Our drum-handling customers tip and stack filled drums with ordinary forklifts that have no spare hydraulic function.
We want a self-powered attachment that slides onto the forks, clamps a drum and rotates it.

1. It takes steel, plastic and fibre drums from 460 to 710 mm across, filled to 800 kg. Steel drums leave 260 mm clear between their hoops. Nothing may yield at 1.5 times the load.
2. It turns a drum either way without an end stop, one turn in 12 s or less, even when the drum is gripped 75 mm off its middle. The drum stays at its angle when the driver lets go.
3. It handles 100 drums a shift, one every five minutes, each tipped half a turn and back. It recharges overnight from a 120 V, 15 A socket.
4. The squeeze can be set to suit the drum. The grip holds if power fails, and one stray touch must not release a drum.
5. It fits forks up to 150 x 50 mm, 1,070 to 1,220 mm long, on 670 mm centres, and cannot slide off. The driver works it from the seat, 2.4 m behind it.
6. To spare the truck's capacity, it weighs no more than 400 kg, and a gripped drum's centre lies within 1,750 mm of its rear end.
7. The driver must see over it: ready to take an upright drum, nothing stands above 550 mm from its underside.
8. Routine upkeep needs no cover taken off. It works indoors and in covered yards, among oily drums.
9. We expect 150 a year, at a cost to make of US$7,000 or less.
10. The maker is a plate and sheet fabricator with a small turning shop. There is no money for casting patterns or moulds, and its boring bars do not reach through long, narrow bores.

# The design

**What the drum does to the attachment**

An 800 kg drum weighs 7.85 kN. I size for 8.9 kN in a 610 mm drum, whose centre lies 533 mm ahead of the turning spindle's shoulder. That is 4.75 kNm. An 800 kg drum of 710 mm sits 50 mm further out and gives 4.6 kNm, so the one case covers both.

Gripped 75 mm off its middle, the drum resists turning with 7.85 kN x 75 mm = 590 Nm, and the bearing friction comes on top.

**One pump for two motions**

Electric drives would need a gearbox, a force limiter and a brake for the clamp, and another set for the rotation. One 12 V, 1.6 kW pump serves both. A relief valve limits the squeeze, and pilot checks trap the oil when the power goes. The clamp has its own relief, set from 15 to 100 bar, so a fibre drum needn't take a steel drum's squeeze.

At 5 l/min a 610 mm drum costs about 18 s of pumping: 8 s to clamp and release, and 10 s for half a turn and back. That is 8 Wh, or 0.8 kWh a shift. One 12 V, 100 Ah battery holds 1.2 kWh and would be drained too deeply; two in parallel hold 2.4 kWh. The pump draws 1,600 / 12 = 133 A, through a 150 A breaker.

**Turning without end, at the price**

A bought slewing ring with a worm drive would carry the moment and lock itself, but I expect it to take too much of the $7,000. I choose a hollow spindle with a 76 mm journal, running in two bronze sleeves 136 mm apart in a welded hub. The front sleeve carries 8.9 x 699 / 136 = 45.7 kN, which is 11.8 MPa on its 76 x 51 mm. With a friction of 0.1, the two sleeves resist with about 310 Nm.

A 200 cm³ orbital motor drives the arm by ANSI 60 chain, from 11 to 43 teeth. The ratio of 3.91 is low, but on 194 mm centres a larger wheel would cut the chain's wrap on the small sprocket below 120 degrees. The larger motor makes up for it: about 300 Nm from rest gives 1,170 Nm at the arm, against 900 Nm needed. The chain then pulls 900 / 0.1305 = 6.9 kN. Speed is 5,000 / 200 / 3.91 = 6.4 turns a minute.

The clamp's two hoses run through the spindle's 44 mm bore to a rotary union at its rear, so nothing winds up.

**Jaws, saddle and one floating cylinder**

Two cylinders would need something to keep them in step. One cylinder between the jaw tails pushes both equally. With a 63.5 mm bore at 97 bar it gives 30.7 kN, 133 mm from each pivot. On a 610 mm drum each jaw presses with 12.5 kN, and the jaws push the drum back onto the saddle with 5 kN. The three linings then need a friction of 8.9 / 30 = 0.3 to carry the weight.

The 241 mm stroke swings each jaw through 54 degrees, which spans the drum range. Jaw faces 229 mm high fit between the hoops. The 15.9 mm jaw plates see about 170 MPa at the pivot hole, against 355 MPa for S355. Oil-resistant nitrile rubber lines all three faces.

Four springs centre the empty jaws while the arm is level. They are too soft to do it on a turned arm; there the drum centres the jaws on the saddle.

**Base and power box**

Fork tubes of 178 x 76 mm with a 4.8 mm wall leave 168 x 67 mm inside for the forks. They stand on 673 mm centres, joined by two cross tubes, and each carries a rail. A 1.54 m safety chain goes round the truck's carriage and hooks back on itself.

The box sits behind the rotator, between the rails and the lid height the driver can see over. The batteries stand at its rear, nearest the truck. Shims of about 3 mm at each box bolt take up welding error.

**Making 150 a year without patterns**

Structural parts are mostly laser-cut plate and sawn stock tube, welded in fixtures and powder coated. Holes and threads that need accuracy are masked or finished after welding. The hub is wide enough to be bored right through in one pass. The jaws' pivot tubes are not, so their bush seats lie only at the ends and are bored from each side. The spindle's long bore only passes hoses, so it can be drilled. The large sprocket turns slowly, so its teeth can be laser-cut from 9.5 mm plate.

Covers, tub and lid are 1.9 mm sheet, bent or rolled, with clinch nuts where a thread is needed. Linings are cut from rubber sheet and bonded after coating, to faces masked from it.

Pump, motor, cylinder, union, bushes, chain, hoses and electrical parts are bought, and their standard faces set the seats around them.

**Reaching the chain and grease**

The motor slides 2 mm in and 16 mm out in slotted holes. Its bolts have square necks, so a socket through the back cover's 160 x 120 mm opening frees the nuts. The tension screw and grease nipple lie behind two 22 mm holes in the main cover. The chain is oiled through a small hole in the upper cover.

**Order of assembly**

1. Weld and coat the frame, arm, jaws, saddle and box.
2. Press in the bushes, bolt the large sprocket to the arm, slide in the spindle and lock its two nuts.
3. Fit union, motor, chain, covers and inner hoses.
4. Hang the cylinder and jaws, hook in the springs and screw on the saddle.
5. Equip the box, bolt it to the rails, connect the four linking hoses, then fill, bleed and test.

**Check against the brief**

- *Drum sizes and hoops:* met; 457 to 711 mm, faces 229 mm high for the 260 mm between hoops.
- *Grip on 800 kg, and care of soft drums:* to be tested, with wet and oily drums and in every position. If they slip, the linings need grooves or the cylinder a larger bore.
- *1.5 times the load:* met at the spindle, otherwise to be tested. At the spindle's shoulder the drum brings 7.1 kNm, and the arm with its jaws, about 100 kg lying some 270 mm ahead, another 0.3 kNm. On 38,100 mm³ that is 194 MPa, or about 310 MPa with a notch factor of 1.6. S355 in bar over 100 mm thick may yield from 295 MPa, so the spindle is of quenched and tempered 25CrMo4, which yields from 400 MPa at that thickness. It costs more, and must be preheated for its welds.
- *Endless turning:* met, through the rotary union. *Turn time:* 9.4 s at rated flow; to be tested under load.
- *Staying at its angle:* missed for off-centre drums. There is no brake, and bearing friction holds only a drum gripped within about 35 mm of its middle, or less if grease brings it below 0.1. Beyond that it creeps as the motor leaks. The motor must have a spring-applied brake, released only while it is driven, that holds 1.5 x 590 / 3.91 = 226 Nm; this adds length and cost. Its release line, and the room for it among the hoses behind the motor, have to be worked out.
- *100 drums a shift:* met for energy; 0.8 kWh, or about 1.04 kWh if all are of the smallest size, out of 2.4 kWh. The pump then runs 23 s in every 300, a duty its maker has to confirm. *Overnight charge:* met; those 1.04 kWh are 87 Ah, which take 9 hours at 10 A plus losses, and the shift leaves over 15.
- *Setting the squeeze:* met; 15 to 100 bar at the clamp's relief.
- *Grip without power:* to be tested. The pilot checks trap the oil, but the union and hoses lie between them and the cylinder, and there is no accumulator, so a leak there slackens the grip. *Stray touch:* met; release needs two buttons, wired in series.
- *Forks:* met, 150 x 50 mm in 168 x 67 mm, with the safety chain hooked tight. 1,220 mm forks leave their heels 267 mm behind the attachment, so the truck's rating must be read there.
- *Reach to the seat:* to be tested, also with the forks raised; the coiled cord has 45 turns of 82 mm, or 3.7 m.
- *Mass:* met, 350 kg of 400, without the brake. *Drum centre:* met, 1,562 mm of 1,750 for the largest drum.
- *Height:* met; 438 mm at the lid and about 483 mm at the top of the pendant's cord, of 550.
- *Service:* met, though toward the end of the motor's travel its nuts need a wobble extension.
- *Oil and covered yards:* to be tested; the steelwork is coated, the linings resist oil, and the centring springs are wound from galvanised wire, as blackened ones would rust.
- *Cost:* not costed; bought parts and shop hours must be added up against the $7,000 before release.

These weak spots stay open:

- A burst clamp hose drops the drum, so nobody may stand under it. The clamp's pilot check must move from the pack onto the cylinder's own port, which needs room beside the barrel and a pilot line from the other port. Both have to be worked out within the arm's window.
- The saddle must touch first, because the jaws meet a 610 mm drum only some 11 degrees past its centre and don't draw it in. Short of it, friction at the jaws alone must hold both the weight and their 5 kN push toward the saddle. That takes √(8.9² + 5²) / 25 = 0.41, so the grip must be tested that way too.
- The weld end at the heel of each jaw face is the fatigue spot; it is to be dressed and inspected. Its life at 100 drums a shift has yet to be worked out, as has that of the spindle's shoulder, where each half turn reverses the bending.
- The charger lies under hoses that must come off to change it.

To the buyer: the model below doesn't yet have the motor brake or the check on the cylinder. Both hold up its release, and so do the grip test, the fatigue sums and the costing.

design.py (build123d, millimetres) builds the pieces and their assembly, and ends with product, the parts list, where each made piece names the folder of its shop programs. Its other words: bodies: what moves as one, the first standing still; joins: how the copies of a body hold; joints: a tree, each at 0 in the pose drawn; stops: copies that meet at the end of a range; loops: pins that close a linkage; couples: gears, screws, belts and cables; springs: their two ends; cables: drawn only; order: each copy with the way it comes from, and how far; show: about six seconds of the product at work; stands: false if it is held, hung or bolted down; mounted: what a wall, door or bench holds; part_of: the larger machine; carries: the load of its use; yearly: how many are made in a year; spec: the ratings, loads, sizes and flows of such a product. Part 1 of 3:

FILE: design.py
"""Self-powered hydraulic drum clamp and rotator for a forklift. The jaws point to -x, the forks enter from +x."""
import math

from build123d import *


# Stock thicknesses
SHEET, WALL, LUG_T, STRAP_T, RETAINER_T, PLATE, HEAVY, DISC_T, LINING = 1.9, 3.04, 4.76, 6.35, 7.94, 9.53, 12.7, 19.05, 6
JAW_T = 15.88
BEND = 2 * SHEET  # outside radius of the sheet's bends
CHAMFER, EDGE_BREAK = 1.5, 0.5  # of turned pieces
WELD_FIT = 0.4  # of a cut hole round what is welded into it

# Base: 7 x 3 in tubes, for forks to 150 x 50
FORK_L, FORK_W, FORK_Y, CROSS_W, TUBE_H, TUBE_WALL, TUBE_R = 965.2, 177.8, 336.55, 152.4, 76.2, 4.763, 8
GAP_Y = FORK_Y - FORK_W / 2
CROSS_X, CROSS_WALL = (0, 660), 6.35
KNOCK_OUT_X, KNOCK_OUT_W, KNOCK_OUT_GAP = 6, 65, 1.2
RAIL_X, RAIL_FRONT, RAIL_TOP = 13, 190.5, 165.1
BOX_BOLTS, BOX_BOLT_Z = (387, 938), 147
BOX_PLAY = 3  # between each rail and the box's lugs, shimmed to suit
CHAIN_EYE, LINK_WIRE, LINK_L, LINK_W, SAFETY_LINKS = (935, TUBE_H + 16), 8, 32, 32, 48  # long enough for 1220 forks

# Rotator
AXIS_Z, END_PLAY, PRESS_FIT = 260.35, 0.5, 0.08  # the spindle nuts set the end play
BACK_X, BACK_W, BACK_H, DISC_D = -54, 241.3, 203.2, 190.5
WHEEL_X = BACK_X + HEAVY + DISC_T
THRUST_T, THRUST_D, THRUST_BORE = 3.18, 114.3, 76.6
HUB_X, HUB_L, HUB_D, HUB_BORE = WHEEL_X + PLATE + THRUST_T, 188, 114.3, 82.55
SLEEVE_D, SLEEVE_L, SLEEVE_BORE = 88.9, 50.8, 76.25  # pressing closes the bore by 0.06
WASHER_X = HUB_X + HUB_L + END_PLAY + THRUST_T
NUT_X, NUT_T, THREAD_D, THREAD_PITCH, RELIEF_D, RELIEF_W = WASHER_X + RETAINER_T, 13, 75, 2, 72, 4  # KM15 lock nuts
SPINDLE_END, SPINDLE_BORE, NOSE_D, COLLAR_D, REGISTER_D, JOURNAL_D = 219, 44.45, 101.6, 114.3, 88.9, 76.05
COLLAR_R, SHOULDER_R, JOURNAL_LEAD, WELD_BEVEL = 1.5, 6, 1.5, 10
SPINDLE_L, COLLAR_END, REGISTER_END, JOURNAL_END = (x - BACK_X for x in (SPINDLE_END, WHEEL_X - COLLAR_R, WHEEL_X + 3, NUT_X - 1.5))
FRONT_X, WHEEL_BOLT_R, UNION_BOLT_R, UNION_THREAD, UNION_ARM_X, UNION_ARM_Z, UNION_PEG = 8, 80, 30, 13, 263, 68, 12

# Chain drive: ANSI 60 chain, wrapped 120 degrees round the small sprocket; motor on an SAE A two-bolt flange with a 1 in keyed shaft
PITCH, ROLLER, CHAIN_IN, CHAIN_OUT, LINK_H, LINKS, PINION_N, WHEEL_N, TOOTH_H = 19.05, 11.91, 12.7, 23, 18, 50, 11, 43, 4.5
PINION_R, WHEEL_R = (PITCH / 2 / math.sin(math.pi / n) for n in (PINION_N, WHEEL_N))
CENTRES, MOTOR_ANGLE, CHAIN_X = 194.3, 150, WHEEL_X + PLATE / 2
WHEEL_ANGLE = MOTOR_ANGLE + 180  # of a gap between two teeth
MOTOR_X, PILOT_D, MOTOR_EAR, MOTOR_FLANGE_R, MOTOR_FLANGE_T, SHAFT_D, KEY, KEY_L = FRONT_X + PLATE, 82.55, 53.2, 46, 17, 25.4, 6.35, 31.75
SLACKEN, TAKE_UP, NECK = 2, 16, 12.7  # the motor slides in and out from a new chain's place, for 3% of wear; its bolts have square necks
TENSION_L, TENSION_H, TENSION_GAP = 45, 12, 10
TENSION_AT = Vector(MOTOR_X + TENSION_H, CENTRES * math.cos(math.radians(MOTOR_ANGLE)) + MOTOR_FLANGE_R, AXIS_Z + (CENTRES + TAKE_UP / 2) * math.sin(math.radians(MOTOR_ANGLE)))  # the screw's tip

# Arm
PIVOT, PIVOT_D, PIVOT_BORE, SPIGOT_D, BOSS_R = (-273, 297), 50.8, 34.92, 46, 32
ARM_OUT, ARM_FRONT, ARM_SIDE = 98.43, -216, 126
ARM_IN = ARM_OUT - PLATE
WEB_Y, WEB_ANGLE, WEB_R, WINDOW_FROM, WINDOW_END, WINDOW_H, GROMMET_X, GROMMET_D = 113, 56, 22, 105, -65, 146, -75, 27
BUSH_D, BUSH_L, BUSH_SEAT, BUSH_FLANGE, PIN_D, PIN_HOLE = 38.1, 38.1, 35, 47.6, 31.65, 31.8  # 1-1/4 in flanged bushes
ANCHOR, ANCHOR_EYE, HOOK_HOLE, HOOK_PLAY = (-154, 12.7), 9, 6, 1.2

# Jaws, about their pivots with the tails along +x
JAW_OPEN, JAW_H, TAIL, TAIL_END, JAW_INNER, JAW_OUTER = -32.6, 228.6, 133.35, 162, -31.75, 44.45
JAW_PLAY = 0.8  # at each bush, spacer and ring
JAW_HOLE = 32  # the welding jig holds the two plates' holes in line to 0.2
JAW_IN = ARM_OUT + LUG_T + JAW_PLAY
JAW_OUT = JAW_IN + JAW_T
FACE_CENTRE, FACE_R, FACE_FROM, FACE_SPAN, LINING_EDGE = (-237, -351), 355.6, 69, 67.3, 3
TAIL_PLATE_X, TAIL_PLATE_L, TAIL_PLATE_Y, HEAD_SCREW = 12, 121, JAW_OUTER - PLATE / 2, 28.5
SHIM_T, GROOVE_D, GROOVE_W, RING_T = 3.42, 29.9, 1.5, 1.27  # 1-1/4 in machinery bushings and retaining rings
GROOVE_Z, PIN_END, WELD_CHAMFER = JAW_OUT + SHIM_T + JAW_PLAY, JAW_OUT + PLATE, 5.5

# Clamp cylinder and centring springs
BORE, ROD, STROKE, BARREL_D, EYE_D, EYE_H = 63.5, 28.58, 241.3, 76.2, 50.8, 101.6
TAIL_PIN = Vector(PIVOT) + Vector(TAIL, 0).rotate(Axis.Z, JAW_OPEN)
CLOSED = 2 * TAIL_PIN.Y
JAW_SWING = math.degrees(math.asin((TAIL_PIN.Y + STROKE / 2 - PIVOT[1]) / TAIL)) - JAW_OPEN
CLIP_Z, CLIP_L, SPACER_BORE = EYE_H / 2 + 0.2, 30, 32.2
SPACER_Z = CLIP_Z + LUG_T + 0.2
SPACER_L = JAW_IN - JAW_PLAY - SPACER_Z
SPRING_Z, SPRING_D, SPRING_WIRE, SPRING_COILS, SPRING_HOOK = CLIP_Z + LUG_T / 2, 25.4, 3.1, 44, 11  # galvanised music wire; the hooks are reduced, and measured inside
SPRING_FREE = (SPRING_COILS + 1) * SPRING_WIRE + 2 * SPRING_HOOK

# Saddle
SADDLE_X, SADDLE_R, SADDLE_SPAN, FLANGE_W, FLANGE_SPAN, SEAT = -223, 387.35, 60, 45, 51, (68, 420)
SADDLE_SCREWS = [(-222, -153, -7), (-200, 0, 0), (-222, 153, -7)]  # x, y, and the slot's offset
SADDLE_SHIM = 1  # under the arm, chosen to suit

# Covers; they share the product's axes and one pattern of screws
COVER_X, COVER_END, COVER_Y, COVER_TOP, COVER_LOW, COVER_R, COVER_STEP = -35, 295, 232, 430.5, 88, 42, 125
INNER_Y, INNER_TOP, CHEEK_Y, TAB = COVER_Y - SHEET, COVER_TOP - SHEET, 194, 30
CLINCH_M4, CLINCH_M6 = 5.4, 8.75  # holes for clinch nuts
UPPER_SCREWS, LOWER_SCREWS, BACK_SCREWS = [(-17, 318)], [(-17, 227), (-17, 139)], [(279, 308), (279, 181), (222, 102)]
LUG_SCREW, LUG_BEND, TOP_SCREW, STRAP_SCREWS, STRAP_Y = (32, 114), 16, (-9, 79), (38, 255), 114
COVER_UNIONS, HOSE_RISE, BLIND_HOLE, SLITS, SLIT_Z = [(142, 236), (169, 213)], 60, (-10, 376), (103, 127, 197), 345
SERVICE_HOLES, SERVICE_D, OIL_HOLE = [(TENSION_AT.X, TENSION_AT.Z), (HUB_X + HUB_L / 2, AXIS_Z)], 22, 8  # on the far side, for the tension screw and the grease gun
HAND_HOLE, HAND_HOLE_AT = (160, 120), (-130, 356)  # in the back cover, for a socket on the motor's nuts

# Control box and lid, on the product's axes
BOX_X, BOX_Y, BOX_TOP, LID_TOP, LID_R, LIP, LID_LIP = 368, 324, 346, 438, 40, 15, 11
FLOOR_Z, DIVIDER_X, REAR_X = RAIL_TOP + SHEET, 772, 957
LOUVRE_L, LOUVRE_W, LOUVRE_H, LOUVRE_X, LOUVRE_PITCH = 50, 12, 7.5, 413, 82.55
LOUVRES = [(LOUVRE_X + k * LOUVRE_PITCH, z) for z in (200, 317) for k in range(7) if (k, z) != (3, 317)]
BOX_UNIONS, UNION_HOLE = [(405, 270), (405, 226)], 11.5
INLET, METER, GAUGE, SWITCH = (454, 267, 48), (524, 254, 52), (607, 254, 66), (683, 254, 23.5)  # x, z, hole
KEYHOLE, SPARE_HOLE, KEYHOLE_SLOT = (537, 323, 13), (556, 293, 13), 4
GAUGE_SCREWS = [Vector(0, 38).rotate(Axis.Z, a) for a in (0, 120, 240)]
SWITCH_SCREWS, KEY_ANGLE = [Vector(19, 0).rotate(Axis.Z, a) for a in (45, 225)], 60
LATCH_X, LATCH_Z, LATCH_OUT, KEEPER_Z, LATCH_SCREW = 667, 323, 13, 364, 6
HINGE, HINGE_L, HINGE_T, HINGE_HOLES, HINGE_ROW = Vector(665, BOX_Y + 2.8, BOX_TOP), 540, 1.2, range(425, 906, 120), 12
PANEL_W, PANEL_H, PANEL_Z, PANEL_EDGE, CORNER_HOLES = 165, 130, 255, 9, (604, 126)

# Inside the box
BATTERY, BATTERY_X, FELT = (173, 306, 210), 863, 3  # the full width and length of BCI group 27, in a bay of 182
BATTERY_Y, BATTERY_TOP, STOP_L, STOP_H, BRACKET_R = BATTERY[1] / 2 + 1, FLOOR_Z + FELT + BATTERY[2], 150, 25.4, 5
CLAMP_W, CLAMP_Z, CLAMP_SLOT, CLAMP_STUD, POST_H, PALM_T = 30, 305, 16, 5, 5, 2.4
PACK_X, PACK_SCREWS, PACK_Y, CHARGER_X, CHARGER_EAR = 665, (-41, 41), 75, 500, 120
BREAKER, FUSES, BREAKER_EAR = (-240, 285), (-192, 285), 30  # y, z on the divider
CORD_HOLE, EARTH_HOLES, LID_HOLE = (740, -290, 20.5), [(470, -215), (600, 285)], (747, 385)
STAY_BASE, STAY_TOP, MOUNT_L = HINGE + (0, -234, -25), HINGE + (0, -54, 45), 60
STAY_X, STAY_L, STAY_RISE, STUD_THREAD, STAY_SHUT = DIVIDER_X - PLATE, 285, 11, 12.5, (STAY_TOP - STAY_BASE).length
STAY_END, STAY_GUIDE, STAY_PISTON, STAY_STROKE = 162, 26, 8, 100  # the gas spring's tube, from its ball; guide and piston keep 34 of the rod in it
STAY_ARMS = STAY_BASE - HINGE, STAY_TOP - HINGE
LID_OPEN = math.degrees(math.acos((sum(a.length ** 2 for a in STAY_ARMS) - STAY_L ** 2) / 2 / math.prod(a.length for a in STAY_ARMS))) - STAY_ARMS[0].get_angle(STAY_ARMS[1])

# Pendant: x across, y up, z from its back to its buttons
PENDANT, BOOT, CASE, CASE_WALL, MAGNET_Y, MAGNET_H = (890, 195), (119, 223, 67), (103, 207, 53), 3, 60, 19
CASE_BACK, CASE_FRONT, COVER_H, LEGEND_T, BUTTON_HOLE = 7, 60, 173, 0.61, 22.3
BUTTONS, CASE_SCREWS, CORD_Z = [(-26, 61), (26, 61), (-26, 11), (26, 11), (0, -40)], [(-36, -62), (36, -62), (0, -2)], 33
COIL_R, COIL_PITCH, COIL_TURNS, COIL_Z = 13, 7.2, 10, 82  # the cord is sold heat-set in this coil, whose first turn begins so high over the cord grip
STOWED_AT, STOWED_TURNS, STOWED_LEAD = Vector(430, -278, 143), 35, (-309, 157)  # the rest of the coil, which reaches the driver's seat, and the y, z of the lead to it

# Hose fittings: -4 JIC, 7/16-20 with a 37 degree flare; the hose is SAE 100R18, which bends to a radius of 32
JIC_D, JIC_PITCH, OIL_WAY, HOSE_D, FERRULE_D, END_L, ELBOW_END, ELBOW_OUT, UNION_OUT, UNION_IN = 11.1, 1.27, 4.4, 13, 16, 56, (62, 0, 26), (25, 0, 16), 18, 24

X, Y, Z = Vector(1, 0, 0), Vector(0, 1, 0), Vector(0, 0, 1)
CUT, SIDES = Mode.SUBTRACT, (-1, 1)


# Features
def at(point, way, across=None):
    """A place whose z points along way, and whose x along across."""
    return Plane(origin=point, x_dir=across, z_dir=way).location


def polar(r, angle, centre=(0, 0)):
    return Vector(centre) + Vector(r, 0).rotate(Axis.Z, angle)


def rod(d, z0, z1, mode=Mode.ADD):
    with Locations((0, 0, (z0 + z1) / 2)):
        Cylinder(d / 2, abs(z1 - z0), mode=mode)


def block(x0, x1, y0, y1, z0, z1, mode=Mode.ADD):
    with Locations(((x0 + x1) / 2, (y0 + y1) / 2, (z0 + z1) / 2)):
        Box(abs(x1 - x0), abs(y1 - y0), abs(z1 - z0), mode=mode)


def hexagon(flats, z0, z1):
    with BuildPart(mode=Mode.PRIVATE) as bar:
        with BuildSketch(Plane.XY.offset(z0)):
            RegularPolygon(flats / 2, 6, major_radius=False)
        extrude(amount=z1 - z0)
    add(bar.part)


def turned(*profile):
    """Revolves the outline of (radius, z) corners about z."""
    with BuildSketch(Plane.XZ) as section:
        outline(*profile)
    revolve(section.sketch, Axis.Z)


def outline(*corners, mode=Mode.ADD):
    """A polygon of (x, y) and (x, y, radius) corners."""
    face = Face(Wire.make_polygon([c[:2] for c in corners]))
    for x, y, r in (c for c in corners if len(c) == 3 and c[2]):
        face = face.fillet_2d(r, face.vertices().sort_by_distance((x, y, 0))[:1])
    add(face, mode=mode)


def mirrored(*corners):
    """The corners, and back along their mirror images in x."""
    return [*corners, *[(-c[0], *c[1:]) for c in reversed(corners)]]


def circles(d, *centres):
    with Locations(*centres):
        Circle(d / 2, mode=CUT)


def holes(d, places, depth=2 * LUG_T):
    with Locations(*places):
        Cylinder(d / 2, 2 * depth, mode=CUT)


def flange(start, end, out, up, height, r=BEND, t=SHEET):
    """A sheet that runs toward out turns up by a right angle; start to end is the outside corner."""
    along = Vector(end) - Vector(start)
    with BuildSketch(Plane(start, out, out.cross(up))) as section:
        with Locations((-r, r)):
            Circle(r)
            Circle(r - t, mode=CUT)
            Rectangle(r, r, align=(Align.MIN, Align.MAX), mode=Mode.INTERSECT)
        with Locations((0, r)):
            Rectangle(t, height - r, align=(Align.MAX, Align.MIN))
    extrude(section.sketch, along.length, along)


def flanges(x0, z0, x1, z1, y, up, height, **bend):
    """The same flange on both sides of the product."""
    for side in SIDES:
        flange((x0, side * y, z0), (x1, side * y, z1), side * Y, up, height, **bend)


def on_side(points, y, sides=SIDES):
    """Places on the side walls, pointing out."""
    return [at((p[0], side * y, p[1]), side * Y, X) for side in sides for p in points]


def stud(*places):
    """Flare studs, each placed by its tip."""
    with Locations(*places):
        rod(JIC_D, -12, 0)
        hexagon(14.3, -19, -12)
        rod(OIL_WAY, -19, 0, CUT)


def ring(outer, bore, t):
    with BuildPart() as part:
        rod(outer, 0, t)
        rod(bore, 0, t, CUT)
    return part.part


def curved(r, t, span, height):
    """A rolled plate of outside radius r, about +x."""
    with BuildPart() as part:
        with BuildSketch(Plane.XZ.rotated((0, 0, -span / 2))):
            with Locations((r - t / 2, 0)):
                Rectangle(t, height)
        revolve(axis=Axis.Z, revolution_arc=span)
    return part.part


def tube(width, wall, length):
    with BuildPart() as part:
        with BuildSketch(Plane.YZ):
            RectangleRounded(width, TUBE_H, TUBE_R)
            RectangleRounded(width - 2 * wall, TUBE_H - 2 * wall, TUBE_R - wall, mode=CUT)
        extrude(amount=length)
    return part.part


def strip(length, width, t, d=None, xs=(), r=2):
    """A flat plate from x = 0, with holes along its middle."""
    with BuildPart() as part:
        with BuildSketch():
            RectangleRounded(length, width, r, align=(Align.MIN, Align.CENTER))
            if xs:
                circles(d, *[(x, 0) for x in xs])
        extrude(amount=t)
    return part.part


# Places that several pieces share
AXIS = Pos(0, 0, AXIS_Z)
BOTH = [AXIS * Rot(180, 0, 0), AXIS]  # near or lower, far or upper
JAWS = [p * Location((*PIVOT, 0), JAW_OPEN) for p in BOTH]
PIVOTS = [JAWS[0] * Rot(180, 0, 0), JAWS[1]]
ENDS = [Rot(180, 0, 0), Rot(0, 0, 0)]
WHEEL_BOLTS = [polar(WHEEL_BOLT_R, a) for a in range(45, 360, 90)]
UNION_BOLTS = [polar(UNION_BOLT_R, a) for a in (135, 315)]
MOTOR_AT = Location(polar(CENTRES, MOTOR_ANGLE), MOTOR_ANGLE)
NIPPLE_AT = at((HUB_D / 2, 0, HUB_L / 2), X)  # on the hub
TOP_SCREWS = [Pos(TOP_SCREW[0], side * TOP_SCREW[1], COVER_TOP) for side in SIDES]
CLINCHED = [*TOP_SCREWS, *on_side(UPPER_SCREWS, COVER_Y), *on_side(LOWER_SCREWS, COVER_Y), *on_side(BACK_SCREWS, COVER_Y)]
COVER_SCREWS = [*CLINCHED, *on_side([LUG_SCREW], COVER_Y), *[Pos(x, side * STRAP_Y, COVER_TOP) for x in STRAP_SCREWS for side in SIDES]]
BULKHEADS = on_side(COVER_UNIONS, COVER_Y) + on_side(BOX_UNIONS, BOX_Y)
INLET_AT, METER_AT, GAUGE_AT, SWITCH_AT, LATCH_AT, KEEPER_AT = on_side([INLET, METER, GAUGE, SWITCH, (LATCH_X, LATCH_Z), (LATCH_X, KEEPER_Z)], BOX_Y, [-1])
LATCH_SCREWS = [p * Pos(side * LATCH_SCREW, 0, -SHEET) * ENDS[0] for p in (LATCH_AT, KEEPER_AT) for side in SIDES]
HINGE_SCREWS = [on_side([(x, BOX_TOP + side * HINGE_ROW) for x in HINGE_HOLES], BOX_Y, [1]) for side in SIDES]
LID_STUD = at((LID_HOLE[0], BOX_Y, LID_HOLE[1]), Y, -X)  # inside, its nut holds the lid's earth terminal
CORD_AT, EARTH_STUDS = Pos(*CORD_HOLE[:2], FLOOR_Z), [Pos(*p, RAIL_TOP) for p in EARTH_HOLES]
FLOOR_SCREWS = [at((x, y, RAIL_TOP), -Z) for x, y in [*[(PACK_X + x, PACK_Y) for x in PACK_SCREWS], *[(CHARGER_X, side * CHARGER_EAR) for side in SIDES]]]
PANEL_SCREWS = [(a * (PANEL_W / 2 - PANEL_EDGE), b * (PANEL_H / 2 - PANEL_EDGE)) for a in SIDES for b in SIDES]
PANEL_AT, BREAKER_AT, FUSES_AT = (at(p, -X, Y) for p in ((BOX_X, 0, PANEL_Z), (DIVIDER_X, *BREAKER), (DIVIDER_X, *FUSES)))
EAR_STUDS = [p * Pos(0, side * BREAKER_EAR, -WALL) for p in (BREAKER_AT, FUSES_AT) for side in SIDES]
CLAMP_AT, CLAMP_NUTS = ([at((x + WALL, side * BATTERY_Y, CLAMP_Z), out) for side in SIDES] for x, out in ((DIVIDER_X, -X), (REAR_X, X)))
PENDANT_AT = at((PENDANT[0], -BOX_Y - MAGNET_H, PENDANT[1]), -Y, X)


def across(x):
    """On the axis of rotation, with z toward the rear."""
    return at((x, 0, AXIS_Z), X, Y)


# Base frame
def make_fork_tube():
    return tube(FORK_W, TUBE_WALL, FORK_L)


def make_cross_tube():
    return tube(CROSS_W, CROSS_WALL, 2 * GAP_Y)


def make_knock_out():
    return strip(KNOCK_OUT_W, TUBE_H - 2 * TUBE_WALL - KNOCK_OUT_GAP, STRAP_T)


def make_rail():
    with BuildPart() as part:
        with BuildSketch():
            outline((RAIL_X, TUBE_H), (CHAIN_EYE[0] + 16, TUBE_H), (CHAIN_EYE[0] + 16, 112, 6), (FORK_L, 126, 6), (FORK_L, RAIL_TOP, 25),
                    (354, RAIL_TOP, 3), (354, 140, 3), (303, 140, 3), (303, RAIL_TOP, 3), (212, RAIL_TOP, 150), (148, RAIL_FRONT, 150),
                    (RAIL_X, RAIL_FRONT, 25), (RAIL_X, 127), (45, 127, 3), (45, 101, 3), (RAIL_X, 101))
            with Locations((210, 99)):
                RectangleRounded(51, 25.4, 3, mode=CUT)  # the way to a cover screw
            circles(9, *[(x, BOX_BOLT_Z) for x in BOX_BOLTS])
            circles(14, CHAIN_EYE)
        extrude(amount=HEAVY)
    return part.part

def make_front_plate():
    with BuildPart() as part:
        with BuildSketch():
            outline(*mirrored((186, TUBE_H - AXIS_Z), (186, -120, 20), (226, -80, 20), (226, INNER_TOP - 1 - AXIS_Z, 40)))
            circles(HUB_D + WELD_FIT, (0, 0))
            with Locations(MOTOR_AT):  # the motor slides outward to tension the chain
                with Locations((50 - SLACKEN, 0)):
                    SlotCenterToCenter(100, PILOT_D + 0.4, mode=CUT)
                with Locations(*[((TAKE_UP - SLACKEN) / 2, side * MOTOR_EAR) for side in SIDES]):
                    RectangleRounded(SLACKEN + TAKE_UP + NECK, NECK + 0.4, 1, mode=CUT)
        extrude(amount=PLATE)
    return part.part


def make_rear_plate():
    with BuildPart() as part:
        with BuildSketch():
            outline(*mirrored((GAP_Y, TUBE_R - AXIS_Z), (GAP_Y, TUBE_H - TUBE_R - AXIS_Z), (220, TUBE_H - TUBE_R - AXIS_Z, 20), (56, 90, 50)))
            circles(HUB_D + WELD_FIT, (0, 0))
        extrude(amount=PLATE)
    return part.part

def bored_tube(inside, outside, seat, length):
    """A tube with a bush's seat in each end; inside runs from the middle to the first end, and outside back."""
    half = [*inside, (seat / 2, EDGE_BREAK), (seat / 2 + EDGE_BREAK, 0), *outside]
    turned(*half, *[(r, length - z) for r, z in reversed(half)])


def make_hub():  # the room between its sleeves holds grease
    with BuildPart() as part:
        bored_tube([], [(HUB_D / 2, 0)], SLEEVE_D, HUB_L)
        holes(6, [NIPPLE_AT], HUB_D / 4)
    return part.part


def make_cover_strap():
    return strip(sum(STRAP_SCREWS) - 2 * MOTOR_X, 25.4, STRAP_T, 6, [x - MOTOR_X for x in STRAP_SCREWS])


def make_cover_lug():
    with BuildPart() as part:
        block(-LUG_SCREW[0], LUG_SCREW[0], -38, -LUG_BEND, 0, STRAP_T)
        flange((-LUG_SCREW[0], 0, 0), (LUG_SCREW[0], 0, 0), Y, Z, COVER_STEP - TUBE_H - 1, LUG_BEND, STRAP_T)
        holes(6, [at((0, 0, LUG_SCREW[1] - TUBE_H), Y)])
    return part.part


def make_tension_lug():
    return strip(2 * TENSION_H, 28, PLATE, 8, [TENSION_H], 1)


def make_torque_arm():
    reach = UNION_ARM_X - CROSS_W - PLATE
    with BuildPart() as part:
        add(strip(reach + 14, 30, STRAP_T, r=1))
        with BuildSketch(), Locations((reach + 10, 0)):
            SlotOverall(40, UNION_PEG + 1)  # the union's housing floats in the fork, and only can't turn
        extrude(amount=STRAP_T, mode=CUT)
    return part.part


# Arm
def make_arm_plate():
    rear, nose, front = (polar(BOSS_R, a, PIVOT) for a in (31, 120, 213))
    with BuildPart() as part:
        with BuildSketch():
            with BuildLine() as edge:
                Polyline((BACK_X, 0), (BACK_X, ARM_SIDE - 8), (BACK_X - 12, ARM_SIDE))
                FilletPolyline((BACK_X - 12, ARM_SIDE), (-132, ARM_SIDE), rear, radius=60)
                ThreePointArc(rear, nose, front)
                mirror(edge.line, Plane.XZ)
                ThreePointArc(front, (ARM_FRONT, 0), (front.X, -front.Y))
            make_face()
            with Locations((SADDLE_X, 0)):  # the seat that takes the squeeze from the saddle
                Rectangle(*SEAT)
            fillet(vertices().filter_by_position(Axis.X, SADDLE_X - SEAT[0] / 2 - 0.1, SADDLE_X - SEAT[0] / 2 + 0.1), 100)
            circles(2 * SADDLE_R, (SADDLE_X - SADDLE_R, 0))
            circles(SPIGOT_D + WELD_FIT, *[(PIVOT[0], side * PIVOT[1]) for side in SIDES])
            circles(10, *[(ANCHOR[0], side * ANCHOR[1]) for side in SIDES])
            circles(6, *[s[:2] for s in SADDLE_SCREWS])
        extrude(amount=PLATE)
    return part.part


def make_arm_web():
    slant = Plane((*PIVOT, 0), polar(1, -WEB_ANGLE), polar(1, -WEB_ANGLE - 90))
    run = (PIVOT[1] - WEB_Y) / math.sin(math.radians(WEB_ANGLE))
    knee, lead = polar(run, -WEB_ANGLE, PIVOT), PLATE / 2 * math.tan(math.radians(WEB_ANGLE / 2))
    start = [tuple(slant.from_local_coords((PIVOT_D / 2, 0, side * PLATE / 2)))[:2] for side in SIDES]
    with BuildPart() as part:
        with BuildSketch():
            outline(start[0], (knee.X + lead, WEB_Y + PLATE / 2, WEB_R), (BACK_X, WEB_Y + PLATE / 2), (BACK_X, WEB_Y - PLATE / 2), (knee.X - lead, WEB_Y - PLATE / 2, WEB_R + PLATE), start[1])
        extrude(amount=ARM_IN, both=True)
        with BuildSketch(slant):  # the cylinder's window runs through the bend
            outline((WINDOW_FROM, -WINDOW_H / 2, 25), (run + 15, -WINDOW_H / 2), (run + 15, WINDOW_H / 2), (WINDOW_FROM, WINDOW_H / 2, 25))
        extrude(amount=20, both=True, mode=CUT)
        with BuildSketch(Plane.XZ.offset(-WEB_Y)):
            half = [(knee.X, WINDOW_H / 2), (WINDOW_END, WINDOW_H / 2, 25), (WINDOW_END, 22, 8), (GROMMET_X - 21, 22, 21)]
            outline(*half, *[(x, -y, *r) for x, y, *r in reversed(half)])
            with Locations((GROMMET_X, 0)):
                Circle(GROMMET_D / 2)
        extrude(amount=20, both=True, mode=CUT)
    return part.part


def make_pivot_tube():
    with BuildPart() as part:
        bored_tube([(PIVOT_BORE / 2, BUSH_SEAT), (BUSH_D / 2, BUSH_SEAT)], [(SPIGOT_D / 2, 0), (SPIGOT_D / 2, PLATE), (PIVOT_D / 2, PLATE)], BUSH_D, 2 * ARM_OUT)
    return part.part


def make_back_plate():
    with BuildPart() as part:
        with BuildSketch():
            RectangleRounded(BACK_W, BACK_H, 12)
            circles(NOSE_D + WELD_FIT, (0, 0))
            circles(11, *WHEEL_BOLTS)
        extrude(amount=HEAVY)
    return part.part


def make_spacer_disc(bevel=True):  # its bore is bevelled for the spindle's rear weld, which stays under the sprocket's seat
    with BuildPart() as part:
        add(ring(DISC_D, COLLAR_D + WELD_FIT, DISC_T))
        if bevel:
            chamfer(part.faces().sort_by(Axis.Z)[-1].inner_wires().edges(), WELD_BEVEL)
        holes(11, WHEEL_BOLTS, DISC_T)
    return part.part


def make_spindle():
    """Hollow for the clamp hoses. Its collar stands square on the back plate, and it is welded at both ends of its head; M75 x 2 at the rear."""
    with BuildPart() as part:
        turned((SPINDLE_BORE / 2, 0), (NOSE_D / 2 - WELD_BEVEL, 0), (NOSE_D / 2, WELD_BEVEL), (NOSE_D / 2, HEAVY), (COLLAR_D / 2, HEAVY), (COLLAR_D / 2, COLLAR_END),
               (REGISTER_D / 2, COLLAR_END, COLLAR_R), (REGISTER_D / 2, REGISTER_END),  # centres the sprocket
               (JOURNAL_D / 2, REGISTER_END, SHOULDER_R), (JOURNAL_D / 2, JOURNAL_END - JOURNAL_LEAD), (THREAD_D / 2, JOURNAL_END), (RELIEF_D / 2, JOURNAL_END),
               (RELIEF_D / 2, JOURNAL_END + RELIEF_W), (THREAD_D / 2, JOURNAL_END + RELIEF_W), (THREAD_D / 2, SPINDLE_L - CHAMFER), (THREAD_D / 2 - CHAMFER, SPINDLE_L), (SPINDLE_BORE / 2, SPINDLE_L))
        for d, depth in ((6, UNION_THREAD), (5, UNION_THREAD + 2)):
            holes(d, [p + SPINDLE_L * Z for p in UNION_BOLTS], depth)
    return part.part


def make_thrust_plate():  # twice as thick as the thread's relief is wide
    return ring(THRUST_D, THRUST_BORE, RETAINER_T)


def tooth(teeth, r, grow=0):
    """One pitch of a sprocket about a gap on +x: down a flank, round the roller's seat, up the other flank and across the tip."""
    seat, flank = ROLLER / 2 + 0.1 - grow, 25 + 45 / teeth
    lip = polar(seat, 90 + flank, (r, 0))
    tip = polar((r + TOOTH_H + grow - lip.X) / math.cos(math.radians(flank)), flank, lip)
    return Vector(tip.X, -tip.Y), Vector(lip.X, -lip.Y), Vector(r - seat, 0), lip, tip, Vector(tip.X, -tip.Y).rotate(Axis.Z, 360 / teeth)


def sprocket(teeth, r):
    edges = []
    for k in range(teeth):
        a, b, c, d, e, f = (p.rotate(Axis.Z, k * 360 / teeth) for p in tooth(teeth, r))
        edges += [Edge.make_line(a, b), Edge.make_three_point_arc(b, c, d), Edge.make_line(d, e), Edge.make_line(e, f)]
    return Face(Wire(edges))


def make_large_sprocket():
    with BuildPart() as part:
        with BuildSketch():
            add(sprocket(WHEEL_N, WHEEL_R), rotation=WHEEL_ANGLE)
            circles(REGISTER_D + 0.3, (0, 0))
            circles(11, *WHEEL_BOLTS)
        extrude(amount=PLATE)
    return part.part


# Jaws and saddle
def make_jaw_plate():
    heel, middle, toe = (polar(FACE_R, FACE_FROM + k * FACE_SPAN / 2, FACE_CENTRE) for k in range(3))
    tip = polar(FACE_R + 5, FACE_FROM + FACE_SPAN, FACE_CENTRE)
    with BuildPart() as part:
        with BuildSketch():
            with BuildLine():
                Line(heel, (-77, JAW_INNER))
                FilletPolyline((-77, JAW_INNER), (TAIL_END, JAW_INNER), (TAIL_END, JAW_OUTER), (-220, JAW_OUTER), radius=10)
                TangentArc((-220, JAW_OUTER), tip, tangent=(-1, 0))
                Line(tip, toe)
                ThreePointArc(toe, middle, heel)
            make_face()
            with Locations((TAIL_PLATE_X + TAIL_PLATE_L / 2, TAIL_PLATE_Y)):
                Rectangle(TAIL_PLATE_L + 0.4, PLATE, align=(Align.CENTER, Align.MIN), mode=CUT)
            circles(JAW_HOLE, (0, 0), (TAIL, 0))
            circles(6, (-HEAD_SCREW, 0), (HEAD_SCREW, 0))
        extrude(amount=JAW_T)
    return part.part


def make_jaw_face():
    return curved(FACE_R, HEAVY, FACE_SPAN, JAW_H)


def lining(r, span):
    return r - HEAVY, LINING, span - 2 * math.degrees(LINING_EDGE / r), JAW_H - 2 * LINING_EDGE


def make_jaw_lining():
    return curved(*lining(FACE_R, FACE_SPAN))


def make_tail_plate():
    return strip(TAIL_PLATE_L, JAW_H, PLATE, r=1)


def pin_end(side):
    """A pin's end, with the groove for its retaining ring."""
    r = PIN_D / 2
    corners = [(r, GROOVE_Z), (GROOVE_D / 2, GROOVE_Z), (GROOVE_D / 2, GROOVE_Z + GROOVE_W), (r, GROOVE_Z + GROOVE_W), (r, PIN_END - CHAMFER), (r - CHAMFER, PIN_END), (0, PIN_END)]
    return [(x, side * z) for x, z in corners][::side]


def make_jaw_pin():
    with BuildPart() as part:
        turned(*pin_end(-1), (PIN_D / 2, PIN_END - WELD_CHAMFER), (PIN_D / 2 - WELD_CHAMFER, PIN_END), (0, PIN_END))
    return part.part


def make_pin_head():
    with BuildPart() as part:
        with BuildSketch():
            outline(*mirrored((24, -22), (42, -5), (42, 5), (24, 22)))
            circles(PIN_D + WELD_FIT, (0, 0))
            circles(6.6, (-HEAD_SCREW, 0), (HEAD_SCREW, 0))
        extrude(amount=PLATE)
    return part.part


def make_cylinder_pin():
    with BuildPart() as part:
        turned(*pin_end(-1), *pin_end(1))
    return part.part


def make_cylinder_spacer():
    with BuildPart() as part:
        add(ring(EYE_D, SPACER_BORE, SPACER_L))
        chamfer(part.edges().filter_by(GeomType.CIRCLE), EDGE_BREAK)
    return part.part


def make_spring_clip():
    with BuildPart() as part:
        with BuildSketch():
            outline((0, -EYE_D / 2), (CLIP_L - 14, -8), (CLIP_L + 8, -8, 7.5), (CLIP_L + 8, 8, 7.5), (CLIP_L - 14, 8), (0, EYE_D / 2))
            Circle(EYE_D / 2)
            circles(SPACER_BORE, (0, 0))
            circles(HOOK_HOLE, (CLIP_L, 0))
        extrude(amount=LUG_T / 2, both=True)
    return part.part


def make_saddle_face():
    return curved(SADDLE_R, HEAVY, SADDLE_SPAN, JAW_H)


def make_saddle_lining():
    return curved(*lining(SADDLE_R, SADDLE_SPAN))


def make_saddle_flange():
    with BuildPart() as part:
        with BuildSketch():
            with BuildLine(mode=Mode.PRIVATE) as middle:
                CenterArc((SADDLE_X - SADDLE_R, 0), SADDLE_R + FLANGE_W / 2, -FLANGE_SPAN / 2, FLANGE_SPAN)
            SlotArc(middle.edge(), FLANGE_W)
            with Locations(*[(x + shift, y) for x, y, shift in SADDLE_SCREWS]):
                SlotOverall(27, 6.8, mode=CUT)
        extrude(amount=STRAP_T)
    return part.part


# Covers
def make_main_cover():
    with BuildPart() as part:
        block(COVER_X, COVER_END, COVER_R - COVER_Y, COVER_Y - COVER_R, INNER_TOP, COVER_TOP)
        flanges(COVER_X, COVER_TOP, COVER_END, COVER_TOP, COVER_Y, -Z, COVER_TOP - COVER_LOW, r=COVER_R)
        with BuildSketch(Plane.XZ):
            outline((COVER_X, COVER_LOW), (COVER_END, COVER_LOW), (COVER_END, COVER_TOP), (COVER_X, COVER_TOP))
            outline((2, COVER_LOW), (COVER_END, COVER_LOW, COVER_R), (COVER_END, COVER_TOP), (COVER_X, COVER_TOP), (COVER_X, COVER_STEP), (2, COVER_STEP), mode=CUT)
            with Locations(BLIND_HOLE):
                Circle(9.5)  # the upper cover's flange behind it keeps fingers from the chain; 12 below the bend
            with Locations(*[(x, SLIT_Z) for x in SLITS]):
                SlotOverall(22, 2, rotation=90)
        extrude(amount=COVER_Y, both=True, mode=CUT)
        holes(7, COVER_SCREWS)
        holes(UNION_HOLE, on_side(COVER_UNIONS, COVER_Y))
        holes(SERVICE_D, on_side(SERVICE_HOLES, COVER_Y, [1]))
    return part.part


def cover_face(x, *half):
    """A sheet across the product from x, by the corners of its far half."""
    with BuildSketch(Plane.YZ.offset(x)) as face:
        outline(*mirrored(*half))
    extrude(face.sketch, SHEET)


def make_upper_cover():
    y, top, flat = INNER_Y - BEND, INNER_TOP - BEND, COVER_R - SHEET - BEND
    with BuildPart() as part:
        cover_face(COVER_X, (y, AXIS_Z + 0.5), (y, top, flat))
        flanges(COVER_X, AXIS_Z + 0.5, COVER_X, top - flat, INNER_Y, X, TAB)
        flange((COVER_X, y - flat, INNER_TOP), (COVER_X, flat - y, INNER_TOP), Z, X, TAB + 8)
        holes(DISC_D + 8, [across(COVER_X)])
        holes(CLINCH_M6, CLINCHED[:4])
        holes(OIL_HOLE, on_side([(BLIND_HOLE[0] - 4, BLIND_HOLE[1])], COVER_Y, [-1]))  # the chain is oiled through it
    return part.part


def make_lower_cover():
    y, cheek, low = INNER_Y - BEND, CHEEK_Y - BEND, COVER_LOW + BEND
    with BuildPart() as part:
        cover_face(COVER_X, (cheek, low), (cheek, COVER_STEP), (y, COVER_STEP), (y, AXIS_Z - 0.5))
        flanges(COVER_X, COVER_STEP, COVER_X, AXIS_Z - 0.5, INNER_Y, X, TAB)
        flanges(COVER_X, low, COVER_X, COVER_STEP - 3, CHEEK_Y, X, TAB)
        flange((COVER_X, -cheek, COVER_LOW), (COVER_X, cheek, COVER_LOW), -Z, X, TAB)
        holes(DISC_D + 8, [across(COVER_X)])
        holes(CLINCH_M6, CLINCHED[4:8])
    return part.part


def make_back_cover():
    y, top, flat, x = INNER_Y - BEND, INNER_TOP - BEND, COVER_R - SHEET - BEND, BACK_SCREWS[2][0]
    with BuildPart() as part:
        cover_face(COVER_END - SHEET, (y, COVER_LOW + COVER_R), (y, top, flat))
        flanges(COVER_END, 160, COVER_END, top - flat, INNER_Y, -X, TAB)
        for side in SIDES:
            block(COVER_END - SHEET, COVER_END, side * y, side * (y - 2), 156, 160, CUT)  # bend relief
        flange((COVER_END, y, COVER_LOW), (COVER_END, -y, COVER_LOW), -Z, -X, COVER_END - x + 15, COVER_R)
        flanges(x - 15, COVER_LOW, x + 15, COVER_LOW, INNER_Y, Z, TAB)
        for side in SIDES:
            block(x + 15, x + 19, side * y, side * (y - 2), COVER_LOW, COVER_LOW + SHEET, CUT)
        holes(CLINCH_M6, CLINCHED[8:])
        with BuildSketch(Plane.YZ.offset(COVER_END)), Locations(HAND_HOLE_AT):
            RectangleRounded(*HAND_HOLE, 20)
        extrude(amount=-SHEET, mode=CUT)
    return part.part


# Control box
def box_shell(z, up, height, r, lip):
    """A channel along the box, with a lip turned in at each rim."""
    rim = z + up.Z * height
    block(BOX_X, FORK_L, r - BOX_Y, BOX_Y - r, z, z + up.Z * SHEET)
    flanges(BOX_X, z, FORK_L, z, BOX_Y, up, height - BEND, r=r)
    for side in SIDES:
        flange((BOX_X, side * BOX_Y, rim), (FORK_L, side * BOX_Y, rim), up, -side * Y, lip)

TUB_HOLES = [*[(p, s[2]) for s in (INLET, METER, GAUGE, SWITCH, KEYHOLE, SPARE_HOLE) for p in on_side([s], BOX_Y, [-1])], (CORD_AT, CORD_HOLE[2]), *[(p, 6) for p in EARTH_STUDS],
             *[(p, UNION_HOLE) for p in BULKHEADS[4:]], *[(GAUGE_AT * Pos(p), 3.4) for p in GAUGE_SCREWS], *[(SWITCH_AT * Pos(p), 5.5) for p in SWITCH_SCREWS],
             *[(p, 4.5) for p in LATCH_SCREWS[:2]], *[(p, CLINCH_M4) for p in HINGE_SCREWS[0]], *zip(FLOOR_SCREWS, (11, 11, 5.5, 5.5))]

def make_tub(louvres=True):
    with BuildPart() as hood:
        Wedge(LOUVRE_L, LOUVRE_H, LOUVRE_W, LOUVRE_H, LOUVRE_W, LOUVRE_L - LOUVRE_H, LOUVRE_W, rotation=(90, 0, 0), align=(Align.CENTER, Align.MIN, Align.CENTER))
    with BuildPart() as part:
        box_shell(RAIL_TOP, Z, BOX_TOP - RAIL_TOP, BEND, LIP)
        for d in {d for _, d in TUB_HOLES}:
            holes(d, [p for p, size in TUB_HOLES if size == d])
        block(KEYHOLE[0] - KEYHOLE_SLOT / 2, KEYHOLE[0] + KEYHOLE_SLOT / 2, -BOX_Y, LIP - BOX_Y, KEYHOLE[1], BOX_TOP, CUT)
        if louvres:
            with Locations(*[at((x, side * BOX_Y, z), side * Y, -side * X) for x, z in LOUVRES for side in SIDES]):
                add(hood.part)
                add(hood.part.moved(Pos(0, 0, -SHEET)), mode=CUT)
    return part.part


def bulkhead_plate(t, top):
    """A wall across the inside of the tub."""
    y = BOX_Y - SHEET
    with BuildSketch(Plane.YZ) as wall:
        outline(*mirrored((y - 3, FLOOR_Z), (y, FLOOR_Z + 3), (y, top)))
    extrude(wall.sketch, t)


def make_front_wall():
    y = BOX_Y - LIP - 1
    with BuildPart() as part:
        bulkhead_plate(SHEET, BOX_TOP - BEND)
        flange((0, y, BOX_TOP), (0, -y, BOX_TOP), Z, X, LIP)
        for side in SIDES:
            block(0, SHEET, side * y, side * (y + 3), BOX_TOP - BEND - 2, BOX_TOP, CUT)  # bend relief
        with BuildSketch(Plane.YZ):
            with Locations((0, PANEL_Z)):
                RectangleRounded(PANEL_W - 4 * PANEL_EDGE, PANEL_H - 4 * PANEL_EDGE, 6)
                with GridLocations(*CORNER_HOLES, 2, 2):
                    Circle(4.5)
                with Locations(*PANEL_SCREWS):
                    Circle(3.3 / 2)
        extrude(amount=SHEET, mode=CUT)
    return part.part


def make_access_panel():
    with BuildPart() as part:
        with BuildSketch():
            RectangleRounded(PANEL_W, PANEL_H, 4)
            circles(4.8, *PANEL_SCREWS)
        extrude(amount=SHEET)
    return part.part


def make_rear_wall():
    with BuildPart() as part:
        bulkhead_plate(WALL, BOX_TOP - BEND)
        with BuildSketch(Plane.YZ), Locations(*[(side * BATTERY_Y, BOX_TOP) for side in SIDES]):
            SlotCenterToCenter(2 * (BOX_TOP - CLAMP_Z) + CLAMP_SLOT, CLAMP_STUD + 0.5, rotation=90)  # the battery clamps' studs drop in from above
        extrude(amount=WALL, mode=CUT)
    return part.part


def make_divider():
    with BuildPart() as part:
        bulkhead_plate(WALL, BOX_TOP - 2 * BEND)
        for d, places in ((4, EAR_STUDS), (6, CLAMP_AT), (8, [at((DIVIDER_X, STAY_BASE.Y, STAY_BASE.Z), X)])):
            holes(d, [Pos(-DIVIDER_X, 0) * p for p in places])
    return part.part


def make_box_lug():
    drop = RAIL_TOP - BOX_BOLT_Z
    with BuildPart() as part:
        block(BRACKET_R + LUG_T, drop + 16, -15, 15, 0, LUG_T)
        flange((0, -15, 0), (0, 15, 0), -X, Z, 36, BRACKET_R + LUG_T, LUG_T)
        holes(10, [(drop, 0)])
    return part.part


def make_stay_mount():
    return strip(MOUNT_L, 25.4, PLATE, 6, [MOUNT_L / 2])


def make_pump_bearer():
    with BuildPart() as part:
        with BuildSketch():
            RectangleRounded(120, 2 * GAP_Y - 12, 6)
            circles(11, *[(x, PACK_Y) for x in PACK_SCREWS])
        extrude(amount=LUG_T)
    return part.part


def make_battery_stop():
    return strip(STOP_L, STOP_H, LUG_T)


def make_battery_clamp():
    """A bridge over a battery's middle, from the front of the divider to the inside of the rear wall; slots take up the battery's height."""
    y, top, front, r = CLAMP_W / 2, BATTERY_TOP + WALL, DIVIDER_X - WALL, 2 * WALL
    with BuildPart() as part:
        block(front + r, REAR_X - r, -y, y, BATTERY_TOP, top)
        for x, out in ((front, -X), (REAR_X, X)):
            flange((x, -y, top), (x, y, top), out, -Z, top - CLAMP_Z + CLAMP_SLOT, r, WALL)
        with BuildSketch(Plane.YZ.offset(front)), Locations((0, CLAMP_Z - CLAMP_SLOT / 2)):
            SlotCenterToCenter(2 * CLAMP_SLOT, 6.6, rotation=90)  # forks over its stud
        extrude(amount=WALL, mode=CUT)
        holes(CLAMP_STUD, [at((REAR_X, 0, CLAMP_Z), X)])  # for a clinch stud, flush on the battery's side and pointing away from it
    return part.part


def make_felt_pad():
    return strip(2 * BATTERY[1] + 2, BATTERY[0] - 20, FELT)


def make_lid():
    with BuildPart() as part:
        box_shell(LID_TOP, -Z, LID_TOP - BOX_TOP, LID_R, LID_LIP)
        holes(4.5, LATCH_SCREWS[2:])
        holes(CLINCH_M4, HINGE_SCREWS[1])
        holes(6.6, [LID_STUD])
    return part.part


def make_lid_end():
    y, z = BOX_Y - SHEET, BOX_TOP + SHEET
    with BuildPart() as part:
        cover_face(0, (y - 3, z), (y, z + 3), (y, LID_TOP - SHEET, LID_R - SHEET))
    return part.part


def make_stay_bracket():
    """A rib in the lid's shoulder."""
    y, low, top = BOX_Y - SHEET, STAY_TOP.Z - 10, LID_TOP - SHEET
    with BuildPart() as part:
        with BuildSketch(Plane.YZ):
            outline((y, low), (y, top, LID_R - SHEET), (STAY_TOP.Y - 40, top), (STAY_TOP.Y - 12, low, 12))
            circles(6.5, (STAY_TOP.Y, STAY_TOP.Z))
        extrude(amount=LUG_T)
    return part.part


def make_legend_plate():
    with BuildPart() as part:
        with BuildSketch():
            outline(*mirrored((46, 3 - COVER_H / 2, 12), (46, COVER_H / 2 - 1, 3)))
            circles(BUTTON_HOLE, *BUTTONS)
        extrude(amount=LEGEND_T)
    return part.part


# Standard fasteners
BUTTON_HEADS, SOCKET_HEADS = {3: (5.7, 1.65), 4: (7.6, 2.2), 5: (9.5, 2.75), 6: (10.5, 3.3)}, {4: 7, 6: 10, 10: 16}
FLATS, HEX_HEADS = {3: 5.5, 4: 7, 5: 8, 6: 10, 8: 13, 10: 16, 12: 18}, {8: 5.3, 10: 6.4, 12: 7.5}


def make_button_screw(d, length, head=None):
    across_head, h = head or BUTTON_HEADS[d]
    with BuildPart() as part:
        turned((0, -length), (d / 2, -length), (d / 2, 0), (across_head / 2, 0), (across_head / 2, 0.2 * h), (0.38 * across_head, 0.7 * h), (0.22 * across_head, h), (0, h))
        with BuildSketch(Plane.XY.offset(h)):
            RegularPolygon(0.32 * d, 6, major_radius=False)
        extrude(amount=-0.6 * h, mode=CUT)
    return part.part


def make_socket_screw(d, length):
    with BuildPart() as part:
        rod(d, -length, 0)
        rod(SOCKET_HEADS[d], 0, d)
        with BuildSketch(Plane.XY.offset(d)):
            RegularPolygon(0.4 * d, 6, major_radius=False)
        extrude(amount=-d / 2, mode=CUT)
    return part.part


def make_bolt(d, length):
    with BuildPart() as part:
        rod(d, -length, 0)
        hexagon(FLATS[d], 0, HEX_HEADS[d])
    return part.part


def make_carriage_bolt():  # DIN 603
    with BuildPart() as part:
        turned((0, -45), (6, -45), (6, 0), (15, 0), (15, 1.5), (9, 5), (0, 6.5))
        with BuildSketch():
            RectangleRounded(NECK, NECK, 1)
        extrude(amount=-8)
    return part.part


def make_grease_nipple():  # DIN 71412 A
    with BuildPart() as part:
        turned((0, -5.5), (3, -5.5), (3, 3), (2.45, 4.4), (2.45, 5.8), (3.25, 6.8), (3.25, 7.9), (1.6, 10.5), (0, 10.5))
        hexagon(7, 0, 3)
        rod(2.5, -5.5, 3, CUT)
    return part.part


def make_nut(d, h, collar=0, flats=None):
    with BuildPart() as part:
        hexagon(flats or FLATS[d], 0, h)
        if collar:
            rod(0.9 * FLATS[d], h, collar)
        rod(d, 0, h + collar, CUT)
    return part.part


def make_clinch_nut(d, shank, body, h):
    with BuildPart() as part:
        turned((d / 2, -0.9), (shank / 2, -0.9), (shank / 2, 0), (body / 2, 0), (body / 2, h), (d / 2, h))
    return part.part


def make_flange_nut(d, rim):
    with BuildPart() as part:
        turned((0, 0), (rim / 2, 0), (rim / 2, 1.1), (FLATS[d] / 2 - 0.1, 2), (0, 2))
        hexagon(FLATS[d], 0, d)
        rod(d, 0, d, CUT)
    return part.part


def make_clinch_stud(d, length):
    with BuildPart() as part:
        rod(d, 0, length)
    return part.part


def make_set_screw():
    with BuildPart() as part:
        rod(6, -8, 0)
    return part.part


def make_retaining_ring():
    with BuildPart() as part:
        with BuildSketch():
            with Locations((0, 0.7)):
                Circle(GROOVE_D / 2 + 2.9)
            with Locations((0, -GROOVE_D / 2 - 1.5)):
                RectangleRounded(15, 6, 2)
            circles(GROOVE_D, (0, 0))
            Rectangle(4, GROOVE_D, align=(Align.CENTER, Align.MAX), mode=CUT)
            circles(2, *[(side * 4.7, -GROOVE_D / 2 - 2) for side in SIDES])
        extrude(amount=RING_T)
    return part.part


def make_lock_nut():
    with BuildPart() as part:
        add(ring(98, THREAD_D, NUT_T))
        with PolarLocations(49, 4):
            Box(7, 8, 2 * NUT_T, mode=CUT)
    return part.part


def make_pivot_bush():
    with BuildPart() as part:
        rod(BUSH_D + PRESS_FIT, LUG_T - BUSH_L, 0)
        rod(BUSH_FLANGE, 0, LUG_T)
        rod(PIN_HOLE, -BUSH_L, LUG_T, CUT)
    return part.part


def make_grommet(hole, bore, t, lip):
    with BuildPart() as part:
        rod(hole + 2 * lip, -t - lip, lip)
        add(ring(2 * hole, hole, t).moved(Pos(0, 0, -t)), mode=CUT)
        rod(bore, -t - lip, lip, CUT)
    return part.part


def make_anchor():  # its eye is turned toward the spring
    eye = SPRING_Z - ARM_OUT
    with BuildPart() as part:
        rod(10, eye - 2, -1)
        with BuildSketch(Plane.XY.offset(eye)):
            SlotCenterPoint((0, ANCHOR_EYE / 2), (0, ANCHOR_EYE), 12)
            circles(HOOK_HOLE, (0, ANCHOR_EYE))
        extrude(amount=2, both=True)
    return part.part


SPRING_LINE = (TAIL_PIN - Vector(ANCHOR)).normalized()
SPRING_FROM, SPRING_TO = Vector(ANCHOR) + (ANCHOR_EYE + HOOK_PLAY) * SPRING_LINE, TAIL_PIN - (CLIP_L + HOOK_PLAY) * SPRING_LINE
SPRING_FITTED = (SPRING_TO - SPRING_FROM).length


def make_spring():
    return ring(SPRING_D, SPRING_D - 2 * SPRING_WIRE, SPRING_FITTED)


def stowed_links():
    """The safety chain runs from the near rail's eye, and to and fro on the rear cross tube."""
    x, lane, pitch, y = CHAIN_EYE[0] + (LINK_W - LINK_WIRE) / 2, CROSS_X[1] + 12, 2 * LINK_W, GAP_Y - 20
    line = FilletPolyline((x, -GAP_Y - HEAVY / 2 - LINK_L / 2), (x, -175), (lane + 2 * pitch, -175), (lane + 2 * pitch, y), (lane + pitch, y), (lane + pitch, -y), (lane, -y), (lane, y), radius=LINK_L - 1).wire()
    joints = [line @ (k * LINK_L / line.length) + CHAIN_EYE[1] * Z for k in range(SAFETY_LINKS + 1)]
    return [at((a + b) / 2, Z, b - a) for a, b in zip(joints, joints[1:])]


def make_safety_chain():  # in use it goes round the truck's carriage, and is hooked back tight on itself
    loop = SlotOverall(LINK_L + LINK_WIRE, LINK_W - LINK_WIRE).wire()
    with BuildPart() as link:
        with BuildSketch(Plane(loop @ 0, z_dir=loop % 0)):
            Circle(LINK_WIRE / 2)
        sweep(path=loop)
    return Part([p * Rot(90 * k, 0, 0) * link.part.solid() for k, p in enumerate(stowed_links())])


def make_grab_hook():  # about its eye; its throat takes one link, edge on
    with BuildPart() as part:
        with BuildSketch():
            outline((0, -12), (72, -14, 20), (72, 30, 18), (32, 30, 4), (32, 16, 3), (56, 14, 4.5), (56, 4, 4.5), (0, 12))
            Circle(15)
            circles(14, (0, 0))
        extrude(amount=LINK_WIRE / 2, both=True)
    return part.part
